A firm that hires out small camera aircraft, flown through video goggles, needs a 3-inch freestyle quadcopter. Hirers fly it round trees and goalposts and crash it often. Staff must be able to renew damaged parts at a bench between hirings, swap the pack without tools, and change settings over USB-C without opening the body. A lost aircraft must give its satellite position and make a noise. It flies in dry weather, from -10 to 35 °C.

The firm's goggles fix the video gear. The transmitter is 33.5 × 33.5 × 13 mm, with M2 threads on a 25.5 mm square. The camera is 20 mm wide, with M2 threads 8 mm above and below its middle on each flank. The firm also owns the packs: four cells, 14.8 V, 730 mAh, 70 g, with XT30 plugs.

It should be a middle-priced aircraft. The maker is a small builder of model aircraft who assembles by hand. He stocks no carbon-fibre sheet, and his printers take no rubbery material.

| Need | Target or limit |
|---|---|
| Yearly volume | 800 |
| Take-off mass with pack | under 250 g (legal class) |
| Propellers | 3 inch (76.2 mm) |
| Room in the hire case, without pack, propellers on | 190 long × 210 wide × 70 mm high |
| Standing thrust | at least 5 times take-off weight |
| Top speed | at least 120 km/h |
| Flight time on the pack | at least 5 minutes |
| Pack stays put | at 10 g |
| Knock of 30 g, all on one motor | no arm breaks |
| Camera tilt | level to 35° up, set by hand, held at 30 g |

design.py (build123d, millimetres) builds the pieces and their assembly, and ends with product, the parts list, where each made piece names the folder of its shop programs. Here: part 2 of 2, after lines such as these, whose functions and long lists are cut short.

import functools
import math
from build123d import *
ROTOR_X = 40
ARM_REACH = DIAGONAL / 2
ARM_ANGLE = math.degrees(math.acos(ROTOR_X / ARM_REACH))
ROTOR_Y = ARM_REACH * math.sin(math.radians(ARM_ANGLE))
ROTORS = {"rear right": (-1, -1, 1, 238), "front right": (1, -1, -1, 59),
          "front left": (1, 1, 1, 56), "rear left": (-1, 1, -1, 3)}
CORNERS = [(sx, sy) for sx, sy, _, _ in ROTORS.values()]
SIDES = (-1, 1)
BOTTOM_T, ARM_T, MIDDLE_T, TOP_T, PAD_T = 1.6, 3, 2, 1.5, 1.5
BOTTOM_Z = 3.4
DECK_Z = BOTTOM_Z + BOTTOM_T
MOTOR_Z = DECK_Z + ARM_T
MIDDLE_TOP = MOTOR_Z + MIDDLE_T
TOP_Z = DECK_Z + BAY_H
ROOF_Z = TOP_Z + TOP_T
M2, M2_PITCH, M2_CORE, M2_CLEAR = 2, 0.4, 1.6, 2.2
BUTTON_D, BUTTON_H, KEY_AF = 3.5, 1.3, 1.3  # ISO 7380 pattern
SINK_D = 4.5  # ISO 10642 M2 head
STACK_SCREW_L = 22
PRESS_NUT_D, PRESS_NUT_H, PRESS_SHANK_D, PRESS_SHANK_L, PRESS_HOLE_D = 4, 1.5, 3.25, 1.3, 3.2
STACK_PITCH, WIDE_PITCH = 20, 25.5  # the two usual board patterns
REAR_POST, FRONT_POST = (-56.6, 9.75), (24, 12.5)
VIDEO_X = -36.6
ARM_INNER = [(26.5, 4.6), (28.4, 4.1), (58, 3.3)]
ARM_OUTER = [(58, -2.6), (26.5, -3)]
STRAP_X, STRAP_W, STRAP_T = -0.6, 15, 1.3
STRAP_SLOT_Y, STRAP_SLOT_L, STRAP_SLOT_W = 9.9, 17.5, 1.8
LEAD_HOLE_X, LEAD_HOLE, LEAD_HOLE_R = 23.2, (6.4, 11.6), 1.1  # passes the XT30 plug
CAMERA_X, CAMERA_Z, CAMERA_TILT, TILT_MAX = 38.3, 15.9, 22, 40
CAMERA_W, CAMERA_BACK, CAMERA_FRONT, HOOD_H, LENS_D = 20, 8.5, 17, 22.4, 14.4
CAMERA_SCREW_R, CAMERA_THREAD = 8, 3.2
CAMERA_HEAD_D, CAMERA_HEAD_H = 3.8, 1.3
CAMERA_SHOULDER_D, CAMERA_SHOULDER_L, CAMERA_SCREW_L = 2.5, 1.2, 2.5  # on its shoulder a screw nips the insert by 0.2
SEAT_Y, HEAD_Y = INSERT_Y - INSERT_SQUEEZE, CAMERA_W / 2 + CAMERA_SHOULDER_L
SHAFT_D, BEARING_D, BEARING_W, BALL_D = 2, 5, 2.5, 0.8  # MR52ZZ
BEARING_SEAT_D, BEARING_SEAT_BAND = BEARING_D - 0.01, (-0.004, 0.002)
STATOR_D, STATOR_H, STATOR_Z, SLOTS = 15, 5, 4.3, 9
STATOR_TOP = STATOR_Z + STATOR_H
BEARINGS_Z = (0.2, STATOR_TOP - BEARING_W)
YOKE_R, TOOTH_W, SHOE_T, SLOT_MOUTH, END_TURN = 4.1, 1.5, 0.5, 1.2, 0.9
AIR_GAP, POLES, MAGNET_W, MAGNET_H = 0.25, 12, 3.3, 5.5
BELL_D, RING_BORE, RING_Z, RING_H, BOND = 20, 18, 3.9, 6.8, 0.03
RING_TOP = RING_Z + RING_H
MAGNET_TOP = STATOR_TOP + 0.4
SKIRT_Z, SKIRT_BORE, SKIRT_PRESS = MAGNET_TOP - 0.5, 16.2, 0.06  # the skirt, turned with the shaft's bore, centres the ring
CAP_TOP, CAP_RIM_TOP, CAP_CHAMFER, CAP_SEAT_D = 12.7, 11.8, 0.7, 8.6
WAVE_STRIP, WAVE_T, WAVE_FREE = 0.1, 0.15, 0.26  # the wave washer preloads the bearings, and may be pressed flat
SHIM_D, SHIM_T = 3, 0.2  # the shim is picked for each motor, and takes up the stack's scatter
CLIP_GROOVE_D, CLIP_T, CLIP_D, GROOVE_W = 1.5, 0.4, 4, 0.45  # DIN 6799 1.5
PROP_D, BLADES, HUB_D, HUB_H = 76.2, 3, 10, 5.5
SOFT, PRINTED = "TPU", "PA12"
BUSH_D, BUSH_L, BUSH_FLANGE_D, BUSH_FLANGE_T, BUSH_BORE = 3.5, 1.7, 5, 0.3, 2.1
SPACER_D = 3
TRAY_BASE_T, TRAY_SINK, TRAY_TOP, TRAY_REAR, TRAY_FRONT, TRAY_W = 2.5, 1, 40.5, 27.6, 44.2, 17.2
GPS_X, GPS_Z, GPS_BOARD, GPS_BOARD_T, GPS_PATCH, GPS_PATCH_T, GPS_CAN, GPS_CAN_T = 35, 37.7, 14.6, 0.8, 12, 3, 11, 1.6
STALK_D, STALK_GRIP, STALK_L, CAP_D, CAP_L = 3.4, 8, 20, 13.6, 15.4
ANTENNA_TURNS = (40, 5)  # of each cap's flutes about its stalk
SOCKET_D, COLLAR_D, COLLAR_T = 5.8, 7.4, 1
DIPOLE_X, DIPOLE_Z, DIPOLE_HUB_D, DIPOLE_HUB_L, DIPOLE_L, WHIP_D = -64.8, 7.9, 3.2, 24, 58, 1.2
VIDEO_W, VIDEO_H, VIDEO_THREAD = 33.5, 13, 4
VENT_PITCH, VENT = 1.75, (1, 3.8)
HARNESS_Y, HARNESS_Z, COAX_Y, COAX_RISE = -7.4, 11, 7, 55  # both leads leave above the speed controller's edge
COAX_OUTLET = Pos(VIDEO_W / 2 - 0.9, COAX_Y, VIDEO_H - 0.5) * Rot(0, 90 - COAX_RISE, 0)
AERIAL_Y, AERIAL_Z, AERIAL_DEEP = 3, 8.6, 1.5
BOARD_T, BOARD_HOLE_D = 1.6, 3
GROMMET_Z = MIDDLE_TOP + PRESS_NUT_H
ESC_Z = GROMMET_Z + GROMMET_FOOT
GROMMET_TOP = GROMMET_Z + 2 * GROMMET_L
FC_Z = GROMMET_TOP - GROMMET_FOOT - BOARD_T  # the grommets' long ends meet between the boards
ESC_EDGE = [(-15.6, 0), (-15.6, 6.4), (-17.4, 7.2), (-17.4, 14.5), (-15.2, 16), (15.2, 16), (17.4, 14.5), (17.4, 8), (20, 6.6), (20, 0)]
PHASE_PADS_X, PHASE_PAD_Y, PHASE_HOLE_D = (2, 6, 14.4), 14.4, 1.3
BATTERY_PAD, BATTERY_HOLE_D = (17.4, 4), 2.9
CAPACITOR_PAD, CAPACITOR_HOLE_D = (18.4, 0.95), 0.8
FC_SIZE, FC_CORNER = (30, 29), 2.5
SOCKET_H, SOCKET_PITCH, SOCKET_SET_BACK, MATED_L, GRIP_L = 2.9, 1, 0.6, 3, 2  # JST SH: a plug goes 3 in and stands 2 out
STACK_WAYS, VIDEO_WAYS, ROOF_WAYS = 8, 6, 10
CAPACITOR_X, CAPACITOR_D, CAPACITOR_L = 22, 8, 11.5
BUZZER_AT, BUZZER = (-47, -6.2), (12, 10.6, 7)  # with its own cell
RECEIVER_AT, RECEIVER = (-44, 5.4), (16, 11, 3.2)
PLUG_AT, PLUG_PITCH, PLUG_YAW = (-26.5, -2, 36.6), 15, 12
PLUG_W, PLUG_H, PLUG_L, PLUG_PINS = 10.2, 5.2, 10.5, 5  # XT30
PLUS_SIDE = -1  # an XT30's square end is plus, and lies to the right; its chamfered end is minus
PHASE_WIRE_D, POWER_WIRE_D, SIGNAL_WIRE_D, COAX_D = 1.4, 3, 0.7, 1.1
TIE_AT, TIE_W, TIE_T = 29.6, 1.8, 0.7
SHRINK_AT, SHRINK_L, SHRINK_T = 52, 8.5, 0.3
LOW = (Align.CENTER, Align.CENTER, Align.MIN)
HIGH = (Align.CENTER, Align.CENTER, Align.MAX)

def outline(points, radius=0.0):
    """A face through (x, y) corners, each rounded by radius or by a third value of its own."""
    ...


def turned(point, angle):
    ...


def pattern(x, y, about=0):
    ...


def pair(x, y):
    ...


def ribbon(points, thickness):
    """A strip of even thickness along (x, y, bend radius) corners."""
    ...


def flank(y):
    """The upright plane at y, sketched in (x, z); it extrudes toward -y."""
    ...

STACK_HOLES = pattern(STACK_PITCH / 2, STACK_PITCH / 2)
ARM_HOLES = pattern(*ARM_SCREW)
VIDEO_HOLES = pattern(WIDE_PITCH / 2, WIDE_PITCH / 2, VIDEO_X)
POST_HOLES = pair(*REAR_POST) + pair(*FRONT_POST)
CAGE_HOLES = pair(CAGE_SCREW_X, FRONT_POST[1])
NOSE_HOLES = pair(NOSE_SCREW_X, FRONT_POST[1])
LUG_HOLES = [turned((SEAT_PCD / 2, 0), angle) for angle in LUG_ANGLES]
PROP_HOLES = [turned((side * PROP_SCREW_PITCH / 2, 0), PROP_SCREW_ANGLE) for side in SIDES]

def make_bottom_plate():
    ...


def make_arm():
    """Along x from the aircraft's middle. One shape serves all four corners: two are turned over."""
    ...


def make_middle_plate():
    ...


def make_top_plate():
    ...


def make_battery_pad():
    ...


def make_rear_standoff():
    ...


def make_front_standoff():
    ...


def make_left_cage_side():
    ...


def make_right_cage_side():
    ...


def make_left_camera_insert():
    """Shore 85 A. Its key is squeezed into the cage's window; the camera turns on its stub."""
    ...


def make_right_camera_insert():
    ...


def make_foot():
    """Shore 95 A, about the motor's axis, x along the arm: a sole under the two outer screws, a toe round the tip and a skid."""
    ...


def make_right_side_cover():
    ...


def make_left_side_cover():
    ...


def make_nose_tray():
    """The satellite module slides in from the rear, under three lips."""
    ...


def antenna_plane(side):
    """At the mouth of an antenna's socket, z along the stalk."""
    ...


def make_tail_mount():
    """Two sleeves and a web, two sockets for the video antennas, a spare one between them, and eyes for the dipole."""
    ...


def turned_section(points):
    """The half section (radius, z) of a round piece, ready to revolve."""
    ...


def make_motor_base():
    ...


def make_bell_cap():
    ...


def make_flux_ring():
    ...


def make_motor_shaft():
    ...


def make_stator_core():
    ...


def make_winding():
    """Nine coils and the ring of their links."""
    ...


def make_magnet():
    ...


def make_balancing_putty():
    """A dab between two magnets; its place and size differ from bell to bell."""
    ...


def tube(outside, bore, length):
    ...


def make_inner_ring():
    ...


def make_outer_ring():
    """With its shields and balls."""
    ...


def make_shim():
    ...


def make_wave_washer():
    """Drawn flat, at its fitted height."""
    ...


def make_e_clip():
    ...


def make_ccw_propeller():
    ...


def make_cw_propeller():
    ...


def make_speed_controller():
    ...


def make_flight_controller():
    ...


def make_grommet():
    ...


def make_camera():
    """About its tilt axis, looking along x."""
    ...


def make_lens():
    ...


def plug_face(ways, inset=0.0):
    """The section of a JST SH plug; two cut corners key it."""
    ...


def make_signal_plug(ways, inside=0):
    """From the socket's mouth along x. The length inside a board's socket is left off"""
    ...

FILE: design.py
def make_video_unit():
    half = VIDEO_W / 2
    vents = [-12.3, -12.3 + VENT_PITCH] + [-1.8 + k * VENT_PITCH for k in range(9)]
    with BuildPart() as unit:
        with BuildSketch():
            RectangleRounded(VIDEO_W, VIDEO_W, 3)
        extrude(amount=VIDEO_H)
        chamfer(unit.edges().group_by(Axis.Z)[-1], 1.3)
        with BuildSketch(Plane.XY.offset(10.9)):  # seam of the lid
            RectangleRounded(VIDEO_W + 1, VIDEO_W + 1, 3)
            RectangleRounded(VIDEO_W - 0.5, VIDEO_W - 0.5, 2.8, mode=Mode.SUBTRACT)
        extrude(amount=0.25, mode=Mode.SUBTRACT)
        for side in SIDES:
            with BuildSketch(flank(side * half)):
                with Locations([(x, 8.1) for x in vents]):
                    RectangleRounded(*VENT, 0.4)
                with Locations([(x, 2.6) for x in (-10.4, 10.6)]):
                    Rectangle(1.6, 2.4)
                with Locations((0.2, 3.6)):  # card slot on the right, USB-C on the left
                    SlotOverall(*((12.2, 1.3) if side < 0 else (8.9, 3.2)))
                with Locations((-7.1, 8.5)):  # link button and lamp
                    SlotOverall(2.2, 1.1)
                with Locations((-3.7, 8.5)):
                    Circle(0.45)
            extrude(amount=side * 1.5, mode=Mode.SUBTRACT)
            with BuildSketch(flank(side * (half - 0.4))):  # the edge of the heat sink, across the vents
                with Locations([(x, 8.1) for x in vents]):
                    Rectangle(VENT[0], 0.5)
            extrude(amount=side * 1.1)
        with BuildSketch(Plane.YZ.offset(half)):  # JST SH socket for the harness
            with Locations((HARNESS_Y, HARNESS_Z)):
                add(plug_face(VIDEO_WAYS, -0.05))
        extrude(amount=-MATED_L, mode=Mode.SUBTRACT)
        with Locations(COAX_OUTLET):  # outlet of the camera's lead
            Cylinder(1.3, 3, mode=Mode.SUBTRACT)
        with BuildSketch(Plane.YZ.offset(-half)):  # sockets for the antennas
            with Locations([(side * AERIAL_Y, AERIAL_Z) for side in SIDES]):
                Circle(1.3)
        extrude(amount=AERIAL_DEEP, mode=Mode.SUBTRACT)
        with Locations(pattern(WIDE_PITCH / 2, WIDE_PITCH / 2)):
            Cylinder(M2 / 2, VIDEO_THREAD, align=LOW, mode=Mode.SUBTRACT)
            with Locations((0, 0, VIDEO_H)):  # the lid's sunk screws
                Cylinder(1.9, 0.6, align=HIGH, mode=Mode.SUBTRACT)
                with Locations((0, 0, -0.6)):
                    add(tube(3, 1.3, 0.5))
    return unit.part


def make_video_antenna():
    foot, seam, top = STALK_L + 2, STALK_L + 5.6, STALK_L + 2 + CAP_L
    r = CAP_D / 2
    with BuildPart() as antenna:
        revolve(turned_section([(0, -STALK_GRIP), (STALK_D / 2, -STALK_GRIP), (STALK_D / 2, STALK_L), (2.9, STALK_L, 0.3), (3, foot),
                                (r - 0.7, foot, 0.9), (r, seam - 0.15), (r - 0.2, seam), (r, seam + 0.15), (r - 0.6, top, 0.7), (0, top)]), Axis.Z)
        with BuildSketch(Plane.XY.offset(top)):
            with PolarLocations(r, 4):  # flutes
                RectangleRounded(2.4, 1.5, 0.6)
        extrude(amount=-9.5, mode=Mode.SUBTRACT)
    return antenna.part


def make_dipole():
    with BuildPart() as dipole:
        Cylinder(DIPOLE_HUB_D / 2, DIPOLE_HUB_L, rotation=(90, 0, 0))
        Cylinder(WHIP_D / 2, DIPOLE_L, rotation=(90, 0, 0))
    return dipole.part


def make_satellite_board():
    with BuildPart() as board:
        Box(GPS_BOARD, GPS_BOARD, GPS_BOARD_T, align=LOW)
        Box(GPS_CAN, GPS_CAN, GPS_CAN_T, align=HIGH)
        with Locations((-(GPS_BOARD + GPS_PATCH) / 4, 0, GPS_BOARD_T)), GridLocations(0, 1.8, 1, 6):  # solder pads
            Box(0.9, 1.2, 0.25, align=LOW)
    return board.part


def make_satellite_patch():
    with BuildPart() as patch:
        with BuildSketch(Plane.XY.offset(GPS_BOARD_T)):
            RectangleRounded(GPS_PATCH, GPS_PATCH, 1.4)
        extrude(amount=GPS_PATCH_T)
        chamfer(patch.edges().group_by(Axis.Z)[-1], 0.3)
        with BuildSketch(Plane.XY.offset(GPS_BOARD_T + GPS_PATCH_T)):  # the silver electrode
            chamfer(Rectangle(GPS_PATCH - 1.6, GPS_PATCH - 1.6).vertices(), 0.8)
        extrude(amount=0.1)
        with Locations((0, 0, GPS_BOARD_T + GPS_PATCH_T)):  # its feed pin
            Cylinder(0.7, 0.3, align=LOW)
    return patch.part


def make_receiver():
    with BuildPart() as receiver:
        Box(*RECEIVER, align=HIGH)
        fillet(receiver.edges().filter_by(Axis.X), 0.9)
    return receiver.part


def make_buzzer():
    with BuildPart() as buzzer:
        Box(*BUZZER, align=HIGH)
        fillet(buzzer.edges().filter_by(Axis.Z), 0.9)
        with Locations((0, 0, -BUZZER[2])):
            Cylinder(0.8, 1, align=LOW, mode=Mode.SUBTRACT)
        with Locations((0, -BUZZER[1] / 2, -BUZZER[2] / 2)):  # the button that silences it
            Cylinder(1.2, 1, rotation=(90, 0, 0))
    return buzzer.part


def make_capacitor():
    with BuildPart() as can:
        Cylinder(CAPACITOR_D / 2, CAPACITOR_L, rotation=(90, 0, 0))
        fillet(can.edges().filter_by(GeomType.CIRCLE), 0.6)
    return can.part


def plug_section(inset):
    w, h = PLUG_W / 2 - inset, PLUG_H / 2 - inset
    return outline([(-w, -h), (w - 1.3, -h), (w, 1.3 - h), (w, h - 1.3), (w - 1.3, h), (-w, h)], 0.4)


def make_battery_plug():
    """The mouth looks along -x; the leads leave at x = 0."""
    with BuildPart() as plug:
        with BuildSketch(Plane.YZ):
            add(plug_section(0))
        extrude(amount=-PLUG_L)
        with BuildSketch(Plane.YZ):
            add(plug_section(-0.3))
        extrude(amount=-1)
        with BuildSketch(Plane.YZ.offset(-1)):  # the neck that the fingers grip
            add(plug_section(-0.3))
            add(plug_section(0.3), mode=Mode.SUBTRACT)
        extrude(amount=-2, mode=Mode.SUBTRACT)
        with BuildSketch(Plane.YZ.offset(-PLUG_L)):
            add(plug_section(0.6))
        extrude(amount=6.5, mode=Mode.SUBTRACT)
    return plug.part


def make_plug_pin():
    with BuildPart() as pin:
        with Locations(Plane.YZ.offset(6.5 - PLUG_L)):
            Cylinder(1, 5.6, align=HIGH)
        fillet(pin.edges().sort_by(Axis.X)[0], 0.6)
        with Locations(Plane.YZ.offset(4.5 - PLUG_L)), PolarLocations(0, 2, angular_range=180):  # the slits that make it spring
            Box(3, 0.25, 4, align=HIGH, mode=Mode.SUBTRACT)
    return pin.part


def make_plug_sleeve():
    with BuildPart() as sleeve:
        with Locations(Plane.YZ):
            add(tube(POWER_WIRE_D + 1, POWER_WIRE_D + 0.3, 9))
    return sleeve.part


BUCKLE_BARS, BUCKLE_WIRE = [(17, 42), (16, 48)], 1.4
STRAP_LOOP = [(17.2, 40.8), (17.6, 31.4, 2.4), (STRAP_SLOT_Y, 30.9, 0.8), (STRAP_SLOT_Y, TOP_Z - STRAP_T / 2, 0.7),
              (-STRAP_SLOT_Y, TOP_Z - STRAP_T / 2, 0.7), (-STRAP_SLOT_Y, 32, 2), (-12.8, 35, 3), (-12.4, 41.7, 8),
              (-5.5, 49.3, 9), (7, 49.4, 12), (15.6, 46.7)]
STRAP_TAIL = [(16.3, 49.3), (7.2, 50.6, 13), (-6, 50.5, 10), (-13.6, 42.2, 9), (-14.6, 27.6)]

STITCH_L, STITCH_W, STITCH_PITCH, STITCH_EDGE = 1.7, 0.4, 2.4, 1.6


def stitches(rim):
    """The places of the seam: along both edges of the tail's outer face, and round its end."""
    count, aside, (y, end) = round(rim.length / STITCH_PITCH), STRAP_W / 2 - STITCH_EDGE, STRAP_TAIL[-1]
    for k in range(count):
        spot, way = rim @ (k / count), rim % (k / count)
        out = way.cross(Vector(1, 0, 0))
        if out.dot(spot - Vector(0, 0, ROOF_Z + 5)) > 10 and spot.Z > end + 5:
            yield from (Plane(spot + Vector(side * aside, 0, 0), x_dir=way, z_dir=out).location for side in SIDES)
    for x, rise, lean in ((1.2, 0, 0), (3.5, 0.3, 20), (5.3, 1.8, 60)):
        for side in SIDES:
            yield flank(y - STRAP_T / 2 + 0.05) * Pos(side * x, end + STITCH_EDGE + rise) * Rot(0, 0, side * lean)


def make_strap():
    """Hook-and-loop webbing: through both slots of the top plate, through the buckle, and back over itself."""
    tail = ribbon(STRAP_TAIL, STRAP_T + 0.2)
    with BuildPart() as strap:
        with BuildSketch(Plane.YZ):
            add([ribbon(STRAP_LOOP, STRAP_T), tail])
            with Locations(BUCKLE_BARS):
                Circle(BUCKLE_WIRE / 2 + STRAP_T)
                Circle(BUCKLE_WIRE / 2, mode=Mode.SUBTRACT)
        extrude(amount=STRAP_W / 2, both=True)
        end = STRAP_TAIL[-1][1]
        with BuildSketch(flank(-13.4)):  # the tail's round end
            with Locations((0, end + 2)):
                Rectangle(STRAP_W + 1, 6)
            with Locations((0, end + 8)):
                RectangleRounded(STRAP_W + 0.2, 16, 5, mode=Mode.SUBTRACT)
        extrude(amount=3, mode=Mode.SUBTRACT)
        with Locations(list(stitches((Plane.YZ * tail).outer_wire()))):
            Box(STITCH_L, STITCH_W, STITCH_W, mode=Mode.SUBTRACT)
    return strap.part


def make_buckle():
    (y0, z0), (y1, z1) = BUCKLE_BARS
    plane = Plane((0, (y0 + y1) / 2, (z0 + z1) / 2), x_dir=(1, 0, 0), z_dir=(0, z0 - z1, y1 - y0))
    with BuildPart() as buckle:
        with BuildSketch(plane, mode=Mode.PRIVATE) as ring:
            RectangleRounded(STRAP_W + 3.4, math.dist(*BUCKLE_BARS), 1.6)
        path = ring.sketch.wire()
        with BuildSketch(Plane(path @ 0, z_dir=path % 0)):
            Circle(BUCKLE_WIRE / 2)
        sweep(path=path)
    return buckle.part


LEADS_Z = MOTOR_Z + PHASE_WIRE_D / 2 + SHRINK_T
LEADS_ACROSS = [(k - 1) * (PHASE_WIRE_D + 0.05) for k in range(3)]


def make_arm_tie():
    """Round an arm and its three leads; z = 0 is the arm's mid-plane."""
    left, right, low, crown = ARM_OUTER[1][1], ARM_INNER[1][1], ARM_T / 2, ARM_T / 2 + SHRINK_T + PHASE_WIRE_D + 0.1
    half = (right - left) / 2
    room = [(-half, -low), (half, -low), (half, low), (2.2, crown), (-2.2, crown), (-half, low)]
    skin = [(y + math.copysign(TIE_T if abs(y) > 3 else 0.3, y), z + math.copysign(TIE_T if z != low else 0.3, z)) for y, z in room]
    with BuildPart() as tie:
        with BuildSketch(Plane.YZ):
            add(outline(skin, 1))
            add(outline(room), mode=Mode.SUBTRACT)
        extrude(amount=TIE_W / 2, both=True)
        with Locations((0, half + 1.4, -1)):
            Box(TIE_W + 1.2, 2.4, 2.8)
    return tie.part


def make_antenna_tie():
    with BuildPart() as tie:
        add(tube(SOCKET_D + 2 * TIE_T, SOCKET_D, TIE_W))
        with Locations((SOCKET_D / 2 + 1.4, 0, TIE_W / 2)):
            Box(2.4, 2.8, TIE_W + 0.6)
    return tie.part


def make_lead_sleeve():
    width, height = 3 * PHASE_WIRE_D + 0.3, PHASE_WIRE_D + 0.1
    with BuildPart() as sleeve:
        with BuildSketch(Plane.YZ):
            with Locations((0, height / 2 + SHRINK_T)):
                SlotOverall(width + 2 * SHRINK_T, height + 2 * SHRINK_T)
                SlotOverall(width, height, mode=Mode.SUBTRACT)
        extrude(amount=SHRINK_L)
    return sleeve.part


def screw(length, head, sunk=0):
    with BuildPart() as bolt:
        revolve(turned_section([(0, -length), (M2 / 2 - 0.2, -length), (M2 / 2, 0.2 - length), (M2 / 2, -sunk), *head]), Axis.Z)
        with BuildSketch(Plane.XY.offset(head[-1][1])):
            RegularPolygon(KEY_AF / 2, 6, major_radius=False)
        extrude(amount=-0.9, mode=Mode.SUBTRACT)
    return bolt.part


def make_button_screw(length):
    return screw(length, [(BUTTON_D / 2, 0), (BUTTON_D / 2, 0.3), (BUTTON_D / 2 - 0.25, 1, 1.2), (0.85, BUTTON_H), (0, BUTTON_H)])


def make_camera_screw():
    rim, shoulder = CAMERA_HEAD_D / 2, CAMERA_SHOULDER_D / 2
    return screw(CAMERA_SHOULDER_L + CAMERA_SCREW_L, [(shoulder, -CAMERA_SHOULDER_L), (shoulder, 0), (rim, 0), (rim, CAMERA_HEAD_H, 0.5),
                                                      (0, CAMERA_HEAD_H)], CAMERA_SHOULDER_L)


def make_foot_bush():
    with BuildPart() as bush:
        add(tube(BUSH_D, BUSH_BORE, BUSH_L))
        with Locations((0, 0, BUSH_L)):
            add(tube(BUSH_FLANGE_D, BUSH_BORE, BUSH_FLANGE_T))
    return bush.part


def make_spacer(length):
    return tube(SPACER_D, BUSH_BORE, length)


def make_stack_screw():
    return screw(STACK_SCREW_L, [(SINK_D / 2, 0), (0, 0)], (SINK_D - M2) / 2)


def make_press_nut():
    with BuildPart() as nut:
        add(tube(PRESS_NUT_D, M2, PRESS_NUT_H))
        with Locations((0, 0, -PRESS_SHANK_L)):
            add(tube(PRESS_SHANK_D, M2, PRESS_SHANK_L))
    return nut.part


def make_stack_nut():
    with BuildPart() as nut:
        with BuildSketch():
            RegularPolygon(2, 6, major_radius=False)
            Circle(M2 / 2, mode=Mode.SUBTRACT)
        extrude(amount=1.6)
    return nut.part


# ================================================================ places
OVER = Rot(180, 0, 0)
BEARINGS = [math.degrees(math.atan2(sy * ROTOR_Y, sx * ROTOR_X)) for sx, sy in CORNERS]
ARMS = [Rot(0, 0, bearing) for bearing in BEARINGS]
MOTORS = [arm * Pos(ARM_REACH, 0, MOTOR_Z) for arm in ARMS]
BELLS = [Pos(sx * ROTOR_X, sy * ROTOR_Y, MOTOR_Z) * Rot(0, 0, blade) for sx, sy, _, blade in ROTORS.values()]
SENSES = [sense for _, _, sense, _ in ROTORS.values()]
CAMERA = Pos(CAMERA_X, 0, CAMERA_Z) * Rot(0, -CAMERA_TILT, 0)
PLUG = Pos(PLUG_AT) * Rot(0, 0, PLUG_YAW) * Rot(0, -PLUG_PITCH, 0)
TIE_ACROSS = (ARM_INNER[1][1] + ARM_OUTER[1][1]) / 2
# The mouths of the signal sockets, x pointing out of each
AFT, FC_MOUTH, FC_SOCKETS_Z = Rot(0, 0, 180), FC_SIZE[0] / 2 - SOCKET_SET_BACK, FC_Z + BOARD_T + SOCKET_H / 2
STACK_SOCKETS = [Pos(x, 0, z - SOCKET_H / 2) * AFT * OVER for x, z in ((ESC_EDGE[0][0] + SOCKET_SET_BACK, ESC_Z), (-FC_MOUTH, FC_Z))]
UNIT_SOCKET = Pos(VIDEO_X + VIDEO_W / 2, HARNESS_Y, DECK_Z + HARNESS_Z)
VIDEO_SOCKET, ROOF_SOCKET = Pos(FC_MOUTH, 0, FC_SOCKETS_Z), Pos(-FC_MOUTH, 0, FC_SOCKETS_Z) * AFT


# ================================================================ cables
def cable(d, colour, points, first_body="frame"):
    """A lead through points, each heading from the one before to the one after."""
    spots = [Vector(p) for p in points]
    ways = [(spots[min(k + 1, len(spots) - 1)] - spots[k]).normalized() + (spots[k] - spots[max(k - 1, 0)]).normalized()
            if 0 < k < len(spots) - 1 else (spots[1] - spots[0] if k == 0 else spots[k] - spots[k - 1]) for k in range(len(spots))]
    return {"d": d, "finish": f"{colour} plastic",
            "through": [[first_body if k == 0 else "frame", [round(v, 2) for v in spot], [round(v, 3) for v in way.normalized()]]
                        for k, (spot, way) in enumerate(zip(spots, ways))]}


def at(place, *point):
    return (place * Pos(point)).position


def phase_leads():
    """From each winding through its sleeve, along the arm, under the tie and the side cover, up into the pads."""
    turns = [[(13.4, 22, 11.6), (11.2, 18.6, 12.5), (7.4, 16.6, 11.9), (3.8, 14.8, 11.6)],
             [(14.8, 21.4, 11.5), (12.8, 17.4, 12.5), (9.6, 15, 11.4), (7, 14.2, 11.7)],
             [(16.2, 20.8, 11.2), (15.4, 17.4, 11.2), (14.6, 15.2, 11.8)]]
    for sx, sy in CORNERS:
        for across, turn, pad in zip(LEADS_ACROSS[::-1], turns, PHASE_PADS_X):
            run = [(ARM_REACH - 6, across, MOTOR_Z + STATOR_Z - END_TURN), (ARM_REACH - 7.4, across, LEADS_Z + 0.6),
                   (SHRINK_AT + SHRINK_L, across, LEADS_Z), (SHRINK_AT, across, LEADS_Z),
                   (TIE_AT + 6, across + TIE_ACROSS, LEADS_Z), (TIE_AT, across + TIE_ACROSS, LEADS_Z)]
            way = [turned(p, ARM_ANGLE) for p in run] + turn + [(pad, PHASE_PAD_Y, ESC_Z)]
            yield cable(PHASE_WIRE_D, "black", [(sx * x, sy * y, z) for x, y, z in way])


def power_leads():
    for side, y in zip(SIDES, (-1.1, 2.1)):
        pin, (px, py) = side * PLUG_PINS / 2, BATTERY_PAD
        yield cable(POWER_WIRE_D, "black", [
            at(PLUG, 0, pin, 0), at(PLUG, 9, pin, 0), (-8, y + 1.5, 42.4), (4, y + 1, 43), (15.5, y, 39.6), (22.2, y, 32.5),
            (LEAD_HOLE_X, y, TOP_Z), (22.2, side * 2.8, 22.5), (19.6, side * py, 17.8), (px, side * py, ESC_Z + BOARD_T)])
        cx, cy = CAPACITOR_PAD
        yield cable(0.7, "red" if side == PLUS_SIDE else "black", [
            (CAPACITOR_X + side * 1.7, CAPACITOR_L / 2, DECK_Z + CAPACITOR_D / 2), (CAPACITOR_X + side * 1.2, CAPACITOR_L / 2 + 1.8, 11.5),
            (CAPACITOR_X + side * 0.8, CAPACITOR_L / 2, 15.4), (CAPACITOR_X + side * 0.4, 3 + side, 16.6),
            (cx + 1.4, side * cy, 16.8), (cx, side * cy, ESC_Z + BOARD_T)])


def out_of(socket, y):
    """A wire's first points: in its plug, and straight out of it."""
    return [at(socket, x, 0, 0) + Vector(0, y, 0) for x in (GRIP_L / 2, GRIP_L + 0.2)]


def slack(x, y, radius, low, high):
    """One spare turn of wire to the left of (x, y), entered and left heading aft."""
    return [(x + dx, y + radius + dy, low + (high - low) * k / 6) for k in range(7) for dx, dy in [turned((0, -radius), -60 * k)]]


def bight(x, z, radius, ys, sense):
    """Half a turn upward about (x, z), by the front for sense 1 and by the rear for -1; it drifts between the two ys."""
    return [(x + dx, ys[0] + (ys[1] - ys[0]) * k / 4, z + dz) for k in range(5) for dx, dz in [turned((0, -radius), sense * 45 * k)]]


def signal_leads():
    for k, colour in enumerate(("red", "black", "yellow", "white", "white", "white", "white", "green")):  # between the boards
        y = (k - (STACK_WAYS - 1) / 2) * SOCKET_PITCH
        low, high = (out_of(socket, y) for socket in STACK_SOCKETS)
        yield cable(SIGNAL_WIRE_D, colour, [*low, (-18.7, y, 12.7), (-19.4, y, 15), (-18.6, y, 17.4), *high[::-1]])
    for k, colour in enumerate(("red", "black", "yellow", "white", "black", "grey")):  # from the video unit, with a bight, and bunched over the stack
        y = (k - (VIDEO_WAYS - 1) / 2) * SOCKET_PITCH
        across, lift = (k // 2 - 1) * 0.75, k % 2 * 0.75
        yield cable(SIGNAL_WIRE_D, colour, [
            out_of(UNIT_SOCKET, y)[0], *bight(-17.8, 18.3, 2.3, (HARNESS_Y + y, 0.8 * y - 10), 1),
            *bight(-19.4, 23 + lift / 2, 2.4 + lift / 2, (0.8 * y - 10, across - 8.4), -1), (-13.6, across - 6.4, 25.4 + lift),
            (0, across - 6, 25.4 + lift), (15.6, 0.8 * y - 6, 25.4 + lift / 2), (18.6, 0.8 * y - 5, 25), (19.8, 0.8 * y - 3, 24.1),
            (18.8, 0.9 * y - 0.9, 23.1), *out_of(VIDEO_SOCKET, y)[::-1]])


def roof_leads():
    """One plug serves receiver, satellite module and buzzer. Each branch has slack to mate it with the roof held 25 mm up."""
    pins = [out_of(ROOF_SOCKET, ((ROOF_WAYS - 1) / 2 - k) * SOCKET_PITCH) for k in range(ROOF_WAYS)]
    for k, colour in enumerate(("red", "black", "yellow", "white")):
        y = (1.5 - k) * (SIGNAL_WIRE_D + 0.02)
        yield cable(SIGNAL_WIRE_D, colour, [*pins[k], (-21, 3 + y, 21.6), *slack(-27, 3 + y, 4.2 - y, 20.4, 24.6), (-33, 3.4 + y, 26.2),
                                            (RECEIVER_AT[0] + RECEIVER[0] / 2, 3.4 + y, TOP_Z - RECEIVER[2] / 2)])
        yield cable(SIGNAL_WIRE_D, colour, [
            *pins[4 + k], *bight(-26.5, 23.8, 2.8, (y - 1, y - 1), -1), (-10, y - 1, 26), (7, y - 1.5, 26), (17.5, y - 4.1, 27),
            (21, y - 4.1, 27.7), (22.8, y - 4.1, 31), (24.8, y - 3.4, 36.6), (GPS_X - GPS_BOARD / 2, y - 1, GPS_Z + GPS_BOARD_T + 0.3)])
    for k, colour in enumerate(("red", "white")):
        y = (0.5 - k) * (SIGNAL_WIRE_D + 0.02)
        yield cable(SIGNAL_WIRE_D, colour, [*pins[8 + k], (-27, y - 4, 21), *slack(-36, y - 3.6, 3 - y, 19.6, 22.4), (-38.6, y - 4, 25),
                                            (BUZZER_AT[0] + BUZZER[0] / 2, y - 4, TOP_Z - 2)])
    # The buzzer's ground comes from the receiver
    yield cable(SIGNAL_WIRE_D, "black", [(RECEIVER_AT[0] + RECEIVER[0] / 2, 1, TOP_Z - RECEIVER[2] / 2), (-34.2, 0.6, 26.3), (-33.7, -0.7, 26.2),
                                         (-34.6, -2, 26.1), (BUZZER_AT[0] + BUZZER[0] / 2, -2.2, TOP_Z - 2)])

def coaxial_leads():
    outlet, rear = Pos(VIDEO_X, 0, DECK_Z) * COAX_OUTLET, VIDEO_X - VIDEO_W / 2
    yield cable(1.8, "black", [at(CAMERA, -CAMERA_BACK, 5, 2), (25.6, 6.8, 17.5), (20.6, 7.6, 23), (13, 5.8, 25.4), (0, 5.4, 25.4),
                               (-10, 6.2, 25.4), (-14.8, 6.8, 24.6), at(outlet, 0, 0, 5), at(outlet, 0, 0, -1.5)], "camera")
    for side in SIDES:
        stalk = antenna_plane(side).location
        yield cable(COAX_D, "black", [at(stalk, 0, 0, -STALK_GRIP), at(stalk, 0, 0, -STALK_GRIP - 2.5), (-58.6, side * 2.6, 14.6),
                                      (rear - 1, side * AERIAL_Y, DECK_Z + AERIAL_Z), (rear + AERIAL_DEEP, side * AERIAL_Y, DECK_Z + AERIAL_Z)])
    # The dipole's lead has a spare bight over the video unit, and a push-on plug at the receiver.
    yield cable(COAX_D, "black", [(DIPOLE_X + DIPOLE_HUB_D / 2, 0, DIPOLE_Z), (-60.5, 0, 9.5), (-57.4, 0, 14), (-53.6, 0, 19), (-46, 0, 19.4),
                                  (-42.4, 1.3, 19.4), (-41, 4.5, 19.4), (-42.4, 7.7, 19.4), (-46, 8.8, 19.4),
                                  *bight(RECEIVER_AT[0] - RECEIVER[0] / 2, 22.9, 3.5, (7, RECEIVER_AT[1] - 1), -1)])


if __name__ == "__main__":
    arm, foot, base, cap, ring, shaft = make_arm(), make_foot(), make_motor_base(), make_bell_cap(), make_flux_ring(), make_motor_shaft()
    core, winding, magnet, shim, clip = make_stator_core(), make_winding(), make_magnet(), make_shim(), make_e_clip()
    inner, outer, grommet, press_nut, nut = make_inner_ring(), make_outer_ring(), make_grommet(), make_press_nut(), make_stack_nut()
    rear_post, front_post, antenna = make_rear_standoff(), make_front_standoff(), make_video_antenna()
    arm_tie, antenna_tie, sleeve, pin, boot = make_arm_tie(), make_antenna_tie(), make_lead_sleeve(), make_plug_pin(), make_plug_sleeve()
    screw5, screw6, screw7, screw8 = (make_button_screw(length) for length in (5, 6, 7, 8))
    stack_screw, camera_screw, bush = make_stack_screw(), make_camera_screw(), make_foot_bush()
    wave, putty = make_wave_washer(), make_balancing_putty()
    tray_spacer, nose_spacer, stack_plug = make_spacer(TRAY_BASE_T - TRAY_SINK), make_spacer(TRAY_BASE_T), make_signal_plug(STACK_WAYS)
    hands = [sx * sy for sx, sy in CORNERS]
    assembly = Compound(children=[
        Pos(0, 0, BOTTOM_Z) * make_bottom_plate(),  # Bottom plate-1
        *[way * (Pos(0, 0, DECK_Z) if hand > 0 else Pos(0, 0, MOTOR_Z) * OVER) * arm for way, hand in zip(ARMS, hands)],  # Arm
        Pos(0, 0, MOTOR_Z) * make_middle_plate(),  # Middle plate-1
        Pos(0, 0, TOP_Z) * make_top_plate(),  # Top plate-1
        Pos(0, 0, ROOF_Z) * make_battery_pad(),  # Battery pad-1
        *[Pos(x, y, MIDDLE_TOP) * press_nut for x, y in STACK_HOLES + ARM_HOLES],  # Press nut
        *[Pos(x, y, BOTTOM_Z) * OVER * stack_screw for x, y in STACK_HOLES],  # Stack screw
        *[Pos(x, y, BOTTOM_Z) * OVER * screw8 for x, y in ARM_HOLES],  # Arm screw
        *[Pos(x, y, DECK_Z) * rear_post for x, y in pair(*REAR_POST)],  # Rear standoff
        *[Pos(x, y, DECK_Z) * front_post for x, y in pair(*FRONT_POST)],  # Front standoff
        *[Pos(x, y, BOTTOM_Z) * OVER * screw6 for x, y in POST_HOLES],  # Standoff screw
        *[Pos(x, y, ROOF_Z) * screw6 for x, y in pair(*REAR_POST)],  # Tail screw
        *[Pos(x, y, ROOF_Z + TRAY_BASE_T - TRAY_SINK) * screw8 for x, y in pair(*FRONT_POST)],  # Tray screw
        *[Pos(x, y, ROOF_Z + TRAY_BASE_T) * screw6 for x, y in NOSE_HOLES],  # Nose screw
        *[Pos(x, y, BOTTOM_Z) * OVER * screw5 for x, y in CAGE_HOLES],  # Cage screw
        Location() * make_right_cage_side(),  # Right cage side-1
        Location() * make_left_cage_side(),  # Left cage side-1
        Location() * make_right_camera_insert(),  # Right camera insert-1
        Location() * make_left_camera_insert(),  # Left camera insert-1
        CAMERA * make_camera(),  # Camera-1
        CAMERA * make_lens(),  # Lens-1
        *[CAMERA * Pos(0, sy * HEAD_Y, sz * CAMERA_SCREW_R) * Rot(-90 * sy, 0, 0) * camera_screw for sy in SIDES for sz in SIDES],  # Camera screw
        Location() * make_right_side_cover(),  # Right side cover-1
        Location() * make_left_side_cover(),  # Left side cover-1
        Location() * make_nose_tray(),  # Nose tray-1
        *[Pos(x, y, ROOF_Z) * tray_spacer for x, y in pair(*FRONT_POST)],  # Tray spacer
        *[Pos(x, y, ROOF_Z) * nose_spacer for x, y in NOSE_HOLES],  # Nose spacer
        Pos(GPS_X, 0, GPS_Z) * make_satellite_board(),  # Satellite board-1
        Pos(GPS_X, 0, GPS_Z) * make_satellite_patch(),  # Satellite patch-1
        Location() * make_tail_mount(),  # Tail mount-1
        *[antenna_plane(side).location * Rot(0, 0, turn) * antenna for side, turn in zip(SIDES, ANTENNA_TURNS)],  # Video antenna
        *[antenna_plane(side).location * Pos(0, 0, -COLLAR_T - TIE_W - 0.3) * antenna_tie for side in SIDES],  # Antenna tie
        Pos(DIPOLE_X, 0, DIPOLE_Z) * make_dipole(),  # Receiver antenna-1
        Pos(VIDEO_X, 0, DECK_Z) * make_video_unit(),  # Video unit-1
        *[Pos(x, y, BOTTOM_Z) * OVER * screw5 for x, y in VIDEO_HOLES],  # Video screw
        Pos(*RECEIVER_AT, TOP_Z) * make_receiver(),  # Receiver-1
        Pos(*BUZZER_AT, TOP_Z) * make_buzzer(),  # Buzzer-1
        Pos(0, 0, ESC_Z) * make_speed_controller(),  # Speed controller-1
        Pos(0, 0, FC_Z) * make_flight_controller(),  # Flight controller-1
        *[Pos(x, y) * way * grommet for way in (Pos(0, 0, GROMMET_Z), Pos(0, 0, GROMMET_TOP) * OVER) for x, y in STACK_HOLES],  # Grommet
        *[Pos(x, y, GROMMET_TOP) * nut for x, y in STACK_HOLES],  # Stack nut
        *[socket * stack_plug for socket in STACK_SOCKETS],  # Stack plug
        UNIT_SOCKET * make_signal_plug(VIDEO_WAYS, MATED_L),  # Video unit plug-1
        VIDEO_SOCKET * make_signal_plug(VIDEO_WAYS),  # Video plug-1
        ROOF_SOCKET * make_signal_plug(ROOF_WAYS),  # Roof plug-1
        Pos(CAPACITOR_X, 0, DECK_Z + CAPACITOR_D / 2) * make_capacitor(),  # Capacitor-1
        PLUG * make_battery_plug(),  # Battery plug-1
        *[PLUG * Pos(0, side * PLUG_PINS / 2, 0) * pin for side in SIDES],  # Plug pin
        *[PLUG * Pos(0, side * PLUG_PINS / 2, 0) * boot for side in SIDES],  # Plug sleeve
        Pos(STRAP_X, 0, 0) * make_strap(),  # Strap-1
        Pos(STRAP_X, 0, 0) * make_buckle(),  # Buckle-1
        *[way * Pos(ARM_REACH, 0, 0) * foot for way in ARMS],  # Foot
        *[way * Pos(TIE_AT, hand * TIE_ACROSS, DECK_Z + ARM_T / 2) * Rot(0, 0, 90 + 90 * hand) * arm_tie for way, hand in zip(ARMS, hands)],  # Arm tie
        *[way * Pos(SHRINK_AT, 0, MOTOR_Z) * sleeve for way in ARMS],  # Lead sleeve
        *[seat * base for seat in MOTORS],  # Motor base
        *[seat * core for seat in MOTORS],  # Stator core
        *[seat * winding for seat in MOTORS],  # Winding
        *[seat * Pos(0, 0, z) * outer for seat in MOTORS for z in BEARINGS_Z],  # Bearing outer ring
        *[seat * Pos(0, 0, z) * inner for seat in BELLS for z in BEARINGS_Z],  # Bearing inner ring
        *[seat * Pos(x, y, -ARM_T) * OVER * screw5 for seat in MOTORS for x, y in LUG_HOLES if x < 0],  # Motor screw
        *[seat * Pos(x, y, -ARM_T) * OVER * bush for seat in MOTORS for x, y in LUG_HOLES if x > 0],  # Foot bush
        *[seat * Pos(x, y, -ARM_T - BUSH_L - BUSH_FLANGE_T) * OVER * screw7 for seat in MOTORS for x, y in LUG_HOLES if x > 0],  # Foot screw
        *[seat * shaft for seat in BELLS],  # Motor shaft
        *[seat * cap for seat in BELLS],  # Bell cap
        *[seat * ring for seat in BELLS],  # Flux ring
        *[seat * Rot(0, 0, k * 360 / POLES) * magnet for seat in BELLS for k in range(0, POLES, 2)],  # North magnet
        *[seat * Rot(0, 0, k * 360 / POLES) * magnet for seat in BELLS for k in range(1, POLES, 2)],  # South magnet
        *[seat * putty for seat in BELLS],  # Balancing putty
        *[seat * Pos(0, 0, STATOR_TOP) * wave for seat in BELLS],  # Wave washer
        *[seat * Pos(0, 0, BEARINGS_Z[0] - SHIM_T) * shim for seat in BELLS],  # Shim
        *[seat * Pos(0, 0, BEARINGS_Z[0] - SHIM_T - CLIP_T) * clip for seat in BELLS],  # E-clip
        *[seat * Pos(0, 0, CAP_TOP) * make_ccw_propeller() for seat, sense in zip(BELLS, SENSES) if sense > 0],  # CCW propeller
        *[seat * Pos(0, 0, CAP_TOP) * make_cw_propeller() for seat, sense in zip(BELLS, SENSES) if sense < 0],  # CW propeller
        *[seat * Pos(x, y, CAP_TOP + HUB_H) * screw8 for seat in BELLS for x, y in PROP_HOLES],  # Propeller screw
    ])

    def copies(name, *numbers):
        return [f"{name}-{n}" for n in numbers]

    def every(name, count):
        return copies(name, *range(1, count + 1))

    def button(length, locking=""):
        return {"bought": f"button head socket screw M2x{length}{locking}", "material": "steel", "finish": BRIGHT, "threads": [shank(0, length)]}

    def shank(start, length):
        return {"male": True, "d": M2, "pitch": M2_PITCH, "from": [0, 0, -start], "to": [0, 0, -start - length]}

    def signal_plug(ways, finish="white plastic"):
        return {"bought": f"JST SH plug, {ways} ways, crimped on its lead", "material": "PA6", "finish": finish}

    def tapped(start, end):
        return {"male": False, "d": M2, "pitch": M2_PITCH, "from": list(start), "to": list(end)}

    def made(folder, material, finish, **more):
        return {"folder": folder, "material": material, "finish": finish, **more}

    def unit(name, material, finish, grams, **more):
        return {"bought": name, "material": material, "finish": finish, "grams": grams, **more}

    def put(names, way=None, travel=0):
        return {"put": names, "from": list(way), "travel": travel} if way else {"put": names}

    UP, DOWN, FORWARD, AFTWARD = (0, 0, 1), (0, 0, -1), (1, 0, 0), (-1, 0, 0)
    LAMINATE, GLASS_EPOXY = "phenolic laminate", "FR4"
    ALLOY = "aluminium 7075-T6"
    CARBON, BLACK, BRIGHT, ANODISED = "#343437 plastic", "#26272b plastic", "stainless steel", "#222226 anodised"
    STATOR = "wound stator 1505, 9 slots, 4300 rpm/V, 16 A peak"
    BEARING, PATCH = "ball bearing MR52ZZ 2x5x2.5, clearance MC4", " with a dry nylon locking patch"
    CAMERA_UNIT, GPS_UNIT = "digital FPV camera 20 mm, 1/1.3 inch", "satellite receiver module M10 with a 12 mm patch, 5 V 0.2 W"
    XT30, STRAP = "XT30 plug with sleeved cups, 30 A, 60 A in bursts", "hook-and-loop battery strap 15 x 150 with buckle"
    PROPELLERS = ["CCW propeller-1", "CW propeller-1", "CCW propeller-2", "CW propeller-2"]
    NUMBERS = range(1, len(ROTORS) + 1)

    def magnets(n, poles=("North", "South")):
        return [copy for pole in poles for copy in copies(f"{pole} magnet", *range(POLES // 2 * (n - 1) + 1, POLES // 2 * n + 1))]

    def motor_steps(n):
        # North and south magnets go into alternate notches. The finished bell is spun on a balancer and puttied to grade G6.3.
        # With the bell pressed down, the shim is the thickest under which the clip still slips in.
        bell = [put([f"Bell cap-{n}"]), put([f"Motor shaft-{n}"], DOWN, 8), put([f"Flux ring-{n}"], DOWN, 14),
                put(magnets(n, ["North"]), DOWN, 13), put(magnets(n, ["South"]), DOWN, 13),
                {"put": [f"Balancing putty-{n}"], "in_place": "poured"}, put([f"Wave washer-{n}"], DOWN, 13)]
        behind = at(BELLS[n - 1], -1, 0, 0) - BELLS[n - 1].position
        return [{"group": f"bell {n}", "steps": bell},
                {"group": f"motor {n}", "steps": [
                    put([f"Motor base-{n}"]),
                    put([f"Bearing outer ring-{2 * n - 1}", f"Bearing inner ring-{2 * n - 1}"], DOWN, 5),
                    put([f"Bearing outer ring-{2 * n}", f"Bearing inner ring-{2 * n}"], UP, 5),
                    put([f"Stator core-{n}", f"Winding-{n}"], UP, 8), put([f"@bell {n}"], UP, 14),
                    put([f"Shim-{n}"], DOWN, 3), put([f"E-clip-{n}"], behind, 12)]},
                put([f"@motor {n}"], UP, 10), put(copies("Motor screw", 2 * n - 1, 2 * n), DOWN, 8),
                {"group": f"foot {n}", "steps": [put([f"Foot-{n}"]), put(copies("Foot bush", 2 * n - 1, 2 * n), DOWN, 6)]},
                put([f"@foot {n}"], at(ARMS[n - 1], 1, 0, 0), 14), put(copies("Foot screw", 2 * n - 1, 2 * n), DOWN, 14)]

    def board_steps(name, first):
        return [{"group": name.lower(), "steps": [put([f"{name}-1"]), put(copies("Grommet", *range(first, first + 4)), UP, 6)]},
                put([f"@{name.lower()}"], UP, 22)]

    product = {
        "name": "RATE S30Pro 3-inch freestyle FPV quadcopter",
        "yearly": 800,
        "pieces": {
            "Bottom plate": made("bottom_plate", GLASS_EPOXY, CARBON),
            "Arm": made("arm", GLASS_EPOXY, CARBON),
            "Middle plate": made("middle_plate", GLASS_EPOXY, CARBON),
            "Top plate": made("top_plate", LAMINATE, "#48474a plastic"),
            "Battery pad": made("battery_pad", "rubber", "#2f3032 rubber"),
            "Rear standoff": made("rear_standoff", "aluminium 6061-T6", ANODISED),
            "Front standoff": made("front_standoff", "aluminium 6061-T6", ANODISED),
            "Right cage side": made("right_cage_side", ALLOY, "aluminium"),
            "Left cage side": made("left_cage_side", ALLOY, "aluminium"),
            "Right camera insert": made("right_camera_insert", SOFT, BLACK),
            "Left camera insert": made("left_camera_insert", SOFT, BLACK),
            "Right side cover": made("right_side_cover", PRINTED, BLACK),
            "Left side cover": made("left_side_cover", PRINTED, BLACK),
            "Nose tray": made("nose_tray", PRINTED, BLACK),
            "Tail mount": made("tail_mount", PRINTED, BLACK),
            "Foot": made("foot", SOFT, BLACK),
            "Motor base": made("motor_base", "aluminium 6061-T6", ANODISED),
            "Bell cap": made("bell_cap", "aluminium 6061-T6", "aluminium", inside=ANODISED),  # black, with rim and spokes cut bright
            "Flux ring": made("flux_ring", "free-cutting steel 11SMnPb30", "#3a3c41 paint"),
            "Motor shaft": made("motor_shaft", "stainless steel 420", BRIGHT),
            "CCW propeller": made("ccw_propeller", "PC", "#45444a plastic"),
            "CW propeller": made("cw_propeller", "PC", "#45444a plastic"),
            "Speed controller": made("speed_controller", "FR4", "black plastic"),
            "Flight controller": made("flight_controller", "FR4", "black plastic"),
            "Stator core": unit(STATOR, "electrical steel", "#2c3a34 paint", 3),
            "Winding": unit(STATOR, "copper", "#6e2c22 paint", 2.4),
            "North magnet": unit("arc magnet N52H 3.3 x 5.5 x 1.2, north pole on the hollow face", "neodymium", "nickel", 0.165),
            "South magnet": unit("arc magnet N52H 3.3 x 5.5 x 1.2, south pole on the hollow face", "neodymium", "nickel", 0.165),
            "Balancing putty": unit("two-part epoxy resin putty for balancing", "resin", "#3d6fb4 plastic", 0.003),
            "Wave washer": {"bought": f"wave washer 2 x 3 of {WAVE_STRIP} strip, two waves, {WAVE_FREE} high when free, 2 N at {WAVE_T}",
                            "material": "spring steel", "finish": "steel"},
            "Bearing outer ring": unit(BEARING, "steel", "steel", 0.14),
            "Bearing inner ring": unit(BEARING, "steel", "steel", 0.06),
            "Shim": {"bought": "shim washer 2 x 3 x 0.2, picked to suit from 0.1 to 0.4 in steps of 0.05", "material": "brass", "finish": "brass"},
            "E-clip": {"bought": "DIN6799 1.5"},
            "Press nut": unit("knurled press nut M2", "steel", BRIGHT, 0.15, threads=[tapped((0, 0, PRESS_NUT_H), (0, 0, -PRESS_SHANK_L))]),
            "Stack screw": {"bought": f"ISO10642 M2x{STACK_SCREW_L}"},
            "Stack nut": {"bought": "ISO4032 M2"},
            "Arm screw": button(8), "Standoff screw": button(6), "Tail screw": button(6), "Tray screw": button(8), "Nose screw": button(6),
            "Cage screw": button(5), "Video screw": button(5), "Motor screw": button(5), "Foot screw": button(7),
            "Propeller screw": button(8, PATCH),
            "Camera screw": {"bought": f"socket shoulder screw M2x{CAMERA_SCREW_L}, shoulder {CAMERA_SHOULDER_D} x {CAMERA_SHOULDER_L},{PATCH}",
                             "material": "steel", "finish": "blackened steel", "threads": [shank(CAMERA_SHOULDER_L, CAMERA_SCREW_L)]},
            "Foot bush": {"bought": f"flanged spacer for M2, {BUSH_D} x {BUSH_L}", "material": "stainless steel 304", "finish": BRIGHT},
            "Tray spacer": {"bought": f"knurled spacer for M2, {SPACER_D} x {TRAY_BASE_T - TRAY_SINK}", "material": "brass", "finish": "nickel"},
            "Nose spacer": {"bought": f"knurled spacer for M2, {SPACER_D} x {TRAY_BASE_T}", "material": "brass", "finish": "nickel"},
            "Stack plug": signal_plug(STACK_WAYS), "Roof plug": signal_plug(ROOF_WAYS),
            "Video unit plug": signal_plug(VIDEO_WAYS, BLACK), "Video plug": signal_plug(VIDEO_WAYS, BLACK),
            "Grommet": unit("damping grommet M2 for a 3 mm hole", "silicone", "#3d6fb4 rubber", 0.07),
            "Camera": unit(CAMERA_UNIT, "aluminium", "#2d2d31 plastic", 14.5, threads=[
                tapped((0, sy * CAMERA_W / 2, sz * CAMERA_SCREW_R), (0, sy * (CAMERA_W / 2 - CAMERA_THREAD), sz * CAMERA_SCREW_R)) for sy, sz in CORNERS]),
            "Lens": unit(CAMERA_UNIT, "glass", "#1f3531 plastic", 1.5),
            "Video unit": unit("digital video transmitter 33.5 x 33.5 x 13, 7.4 to 26.4 V 9 W", "aluminium", "#35373b paint", 16.5, threads=[
                tapped((x, y, 0), (x, y, VIDEO_THREAD)) for x, y in pattern(WIDE_PITCH / 2, WIDE_PITCH / 2)]),
            "Video antenna": unit("5.8 GHz video antenna on a stalk", "ABS", "#393b42 plastic", 2.1),
            "Receiver": unit("2.4 GHz radio receiver in shrink sleeve, 5 V 0.5 W", "FR4", "light grey plastic", 0.8),
            "Receiver antenna": unit("2.4 GHz T antenna", "PVC", BLACK, 0.6),
            "Satellite board": unit(GPS_UNIT, "FR4", "#1d8a66 plastic", 0.9),
            "Satellite patch": unit(GPS_UNIT, "ceramic", "#c9ad8a plastic", 1.8),
            "Buzzer": unit("self-powered buzzer 12 x 10.6 x 7 with a lithium cell and a mute button, 5 V 60 mA", "PPS", BLACK, 2.2),
            "Capacitor": unit("electrolytic capacitor 220 uF 35 V, 8 x 11.5", "aluminium", "#1c1c22 plastic", 1),
            "Battery plug": unit(XT30, "PA6", "#333438 plastic", 0.5),
            "Plug pin": unit(XT30, "brass", "gold", 0.14),
            "Plug sleeve": unit(XT30, "polyolefin", BLACK, 0.05),
            "Strap": unit(STRAP, "fabric", "#2c2e34 fabric", 2.6),
            "Buckle": unit(STRAP, "stainless steel 304", "chrome", 0.55),
            "Arm tie": unit("cable tie 1.8 x 60", "PA6", BLACK, 0.06),
            "Antenna tie": unit("cable tie 1.8 x 60", "PA6", BLACK, 0.05),
            "Lead sleeve": unit("heat-shrink sleeve 3 x 8.5", "polyolefin", BLACK, 0.04),
        },
        "bodies": {
            "frame": ["Bottom plate-1"],
            "camera": ["Camera-1", "Lens-1", *every("Camera screw", 4)],
            **{f"{name} rotor": [f"Bell cap-{n}", f"Flux ring-{n}", f"Motor shaft-{n}", f"Shim-{n}", f"E-clip-{n}", *magnets(n), PROPELLERS[n - 1],
                                 f"Wave washer-{n}", f"Balancing putty-{n}",
                                 *copies("Bearing inner ring", 2 * n - 1, 2 * n), *copies("Propeller screw", 2 * n - 1, 2 * n)]
               for n, name in zip(NUMBERS, ROTORS)},
        },
        "joins": [
            # Screws that pass only metal, laminate and glass-epoxy, and the stack nuts, go in with medium thread locker
            # Propeller and camera screws go in dry and lock by their patches: liquid locker cracks polycarbonate. The propeller's take 0.05 N m.
            *[[nut_copy, "Middle plate-1", "press"] for nut_copy in every("Press nut", 8)],
            # The shaft slides in the bearings' inner rings, so that the bell lifts out once its clip is off.
            # The outer rings are pressed in with anaerobic retaining compound, which keeps them from creeping in a hot base.
            *[join for n in NUMBERS for join in (
                [f"Stator core-{n}", f"Motor base-{n}", "glue"], [f"Motor shaft-{n}", f"Bell cap-{n}", "press"],
                [f"Flux ring-{n}", f"Bell cap-{n}", "press"], *[[m, f"Flux ring-{n}", "glue"] for m in [*magnets(n), f"Balancing putty-{n}"]],
                *[[b, f"Motor base-{n}", "press"] for b in copies("Bearing outer ring", 2 * n - 1, 2 * n)],
                *[[b, f"Foot-{n}", "press"] for b in copies("Foot bush", 2 * n - 1, 2 * n)],
                [f"E-clip-{n}", f"Motor shaft-{n}", "snap"], [f"Arm tie-{n}", f"Arm-{n}", "tie"])],
            *[[f"{side} camera insert-1", f"{side} cage side-1", "press"] for side in ("Right", "Left")],
            *[[spacer, "Nose tray-1", "press"] for spacer in every("Tray spacer", 2) + every("Nose spacer", 2)],
            # Slit sleeves, sockets and eyes are under size, and spring onto what they hold; a cable tie draws each antenna's socket shut besides.
            *[[f"{side} side cover-1", f"Front standoff-{n}", "press"] for n, side in ((1, "Right"), (2, "Left"))],
            *[["Tail mount-1", held, "press"] for held in [*every("Rear standoff", 2), *every("Video antenna", 2), "Receiver antenna-1"]],
            *[[f"Antenna tie-{n}", "Tail mount-1", "tie"] for n in (1, 2)],
            ["Satellite board-1", "Nose tray-1", "glue"],
            # Adhesive tape holds the pad, the receiver and the buzzer
            ["Battery pad-1", "Top plate-1", "glue"], ["Receiver-1", "Top plate-1", "glue"], ["Buzzer-1", "Top plate-1", "glue"],
            ["Capacitor-1", "Bottom plate-1", "glue"],
            ["Strap-1", "Top plate-1", "tie"],  # threaded through two slots and closed on itself
        ],
        "joints": [
            *[{"name": name, "type": "hinge", "on": "frame", "moves": f"{name} rotor", "at": list(at(seat, 0, 0, STATOR_Z)), "axis": [0, 0, sense]}
              for name, seat, sense in zip(ROTORS, BELLS, SENSES)],
            # The tilt is set by hand, without a key. The squeezed inserts hold it with about 0.4 N m; 30 g on the camera asks 0.02.
            {"name": "camera tilt", "type": "hinge", "on": "frame", "moves": "camera", "at": [CAMERA_X, 0, CAMERA_Z], "axis": [0, -1, 0],
             "range": [-CAMERA_TILT, TILT_MAX - CAMERA_TILT], "holds_by": ["Camera screw-4", "Left camera insert-1"]},
        ],
        "stops": [{"joint": "camera tilt", "at": end, "between": ["Camera screw-3", "Left camera insert-1"]} for end in (-CAMERA_TILT, TILT_MAX - CAMERA_TILT)],
        # 2.2 mN m an ampere at 8 A steady and 16 A peak. 45,000 rpm in fast flight; standing, 35,000 rpm and 4.3 N of thrust a rotor
        "drives": [{"joint": name, "by": [f"Stator core-{n}", f"Flux ring-{n}"], "rated": 0.018, "peak": 0.035, "speed": 270000}
                   for n, name in zip(NUMBERS, ROTORS)],
        "tools": [{"on": "Battery pad-1", "at": [STRAP_X, 0, ROOF_Z + PAD_T], "payload_kg": 0.07}],
        "balances": True,
        # Rails:
        #   VBAT 14.8 V (17.4 at most): pack, XT30 plug, two 16 AWG leads, speed controller, capacitor across its pads.
        #     7 A over a flight. The board's copper bears 32 A steadily; bursts of seconds are held to the plug's 60 A.
        #     It feeds the four bridges, and by the eight-wire lead the flight controller and the video unit (0.6 A). A suppressor clips its surges.
        #   10 V, 0.1 A: step-down converter on the speed controller, for the gate drivers and that board's 3.3 V regulator.
        #   5 V, 1 A: step-down converter on the flight controller, or USB, each behind a diode; for receiver, satellite module and buzzer.
        #   3.3 V: one regulator on each board, for the processors and sensors.
        # Each motor: one three-phase bridge of six transistors, three 24 AWG leads; its position is read from the idle phase.
        # Current: a 0.2 milliohm shunt in the return lead, read through two sense tracks of its own. USB: both data lines pass a suppressor array.
        # Receiver and satellite module: a serial port each, four wires; with the buzzer's two they share the roof plug.
        # Video unit: six wires, a plug at each end. Camera and antennas: coaxial leads.
        # Stop: the radio's arm switch, or loss of its signal, ends the four throttle signals; the plug isolates.
        # Pack: not part of the product. As on all such aircraft it has no fuse; the flight controller reads its volts and amperes,
        #   cuts the throttle back at the current limit and sounds the buzzer at 3.5 V a cell.
        "cables": [*phase_leads(), *power_leads(), *signal_leads(), *roof_leads(), *coaxial_leads()],
        "order": [
            put(["Bottom plate-1"]), put(copies("Arm", 1, 3), UP, 6), put(copies("Arm", 2, 4), UP, 6),
            {"group": "middle plate", "steps": [put(["Middle plate-1"]), put(every("Press nut", 8), UP, 4)]},
            put(["@middle plate"], UP, 6), put(every("Arm screw", 4), DOWN, 10), put(every("Stack screw", 4), DOWN, 24),
            put(every("Rear standoff", 2) + every("Front standoff", 2), UP, 10), put(every("Standoff screw", 4), DOWN, 8),
            *[step for n in NUMBERS for step in motor_steps(n)],
            {"put": every("Lead sleeve", 4), "in_place": "threaded"}, put(["Capacitor-1"], UP, 25),
            *board_steps("Speed controller", 1), *board_steps("Flight controller", 5), put(every("Stack nut", 4), UP, 5),
            put(every("Stack plug", 2), AFTWARD, 6),
            {"put": every("Arm tie", 4), "in_place": "tied"},
            # The camera comes on the video unit's coaxial lead, which is laid over the stack; it waits in front until the nose goes on.
            {"group": "video unit", "steps": [put(["Video unit-1"]), put(["Video unit plug-1"], FORWARD, 6)]},
            put(["@video unit"], UP, 25), put(every("Video screw", 4), DOWN, 7), put(["Video plug-1"], FORWARD, 6),
            {"group": "tail", "steps": [
                put(["Tail mount-1"]), *[put([f"Video antenna-{n}"], antenna_plane(side).z_dir, STALK_GRIP + 3) for n, side in zip((1, 2), SIDES)],
                {"put": every("Antenna tie", 2), "in_place": "tied"}, put(["Receiver antenna-1"], (0, 1, 0), DIPOLE_L)]},
            put(["@tail"], UP, 25), put(["Right side cover-1", "Left side cover-1"], UP, 25),
            {"group": "nose", "steps": [
                put(["Camera-1", "Lens-1"]), put(["Right camera insert-1"], (0, -1, 0), 5), put(["Left camera insert-1"], (0, 1, 0), 5),
                put(copies("Camera screw", 1, 2), (0, -1, 0), 6), put(copies("Camera screw", 3, 4), (0, 1, 0), 6),
                put(["Right cage side-1"], (0, -1, 0), 6), put(["Left cage side-1"], (0, 1, 0), 6)]},
            put(["@nose"], UP, 30), put(every("Cage screw", 2), DOWN, 7),
            # The roof's harness is soldered on the bench, and plugged from behind before the roof is lowered.
            {"group": "tray", "steps": [put(["Nose tray-1"]), put(every("Tray spacer", 2) + every("Nose spacer", 2), DOWN, 4),
                                        put(["Satellite board-1", "Satellite patch-1"], AFTWARD, 18)]},
            {"group": "roof", "steps": [
                put(["Top plate-1"]), put(["Battery pad-1"], UP, 4), put(["Receiver-1", "Buzzer-1"], DOWN, 4),
                {"put": ["Strap-1", "Buckle-1"], "in_place": "threaded"}, put(["@tray"], UP, 8)]},
            put(["Roof plug-1"], AFTWARD, 6), put(["@roof"], UP, 12),
            put(every("Tail screw", 2) + every("Tray screw", 2) + every("Nose screw", 2), UP, 10),
            # The plug is on its leads from the soldering of the speed controller on, and passes through the top plate as that goes on
            put(["Battery plug-1", *every("Plug pin", 2), *every("Plug sleeve", 2)], UP, 20),
            put(PROPELLERS, UP, 8), put(every("Propeller screw", 8), UP, 10),
        ],
        "show": [{"move": {"camera tilt": -CAMERA_TILT}, "seconds": 0.7}, {"move": {"camera tilt": TILT_MAX - CAMERA_TILT}, "seconds": 0.9},
                 {"move": {"camera tilt": 0}, "seconds": 0.5}, {"move": {name: 360 for name in ROTORS}, "seconds": 1.2},
                 {"move": {name: 2880 for name in ROTORS}, "seconds": 2.8, "steady": True}],
        # The press fit alone keeps the flux ring on the skirt, also in frost.
        "tolerances": {"Bell cap": {"features": [{"at": [(RING_BORE + SKIRT_PRESS) / 2, 0, (MAGNET_TOP + RING_TOP) / 2], "size": "h7"}]},
                       "Flux ring": {"features": [{"at": [RING_BORE / 2, 0, (MAGNET_TOP + RING_TOP) / 2], "size": "H7"}]},
                       "Motor base": {"features": [{"at": [BEARING_SEAT_D / 2, 0, z + BEARING_W / 2], "size": list(BEARING_SEAT_BAND)} for z in BEARINGS_Z]}},
        "carries": [{"on": ["Battery pad-1"], "newtons": 7}],  # a 70 g pack at 10 g
        "spec": {"grams": 187, "volts": 14.8,
                 "loads": [{"on": "Bell cap-1", "newtons": 5, "way": list(UP), "at": list(at(BELLS[0], 0, 0, CAP_TOP))}]},  # one rotor's full thrust, rounded up
    }
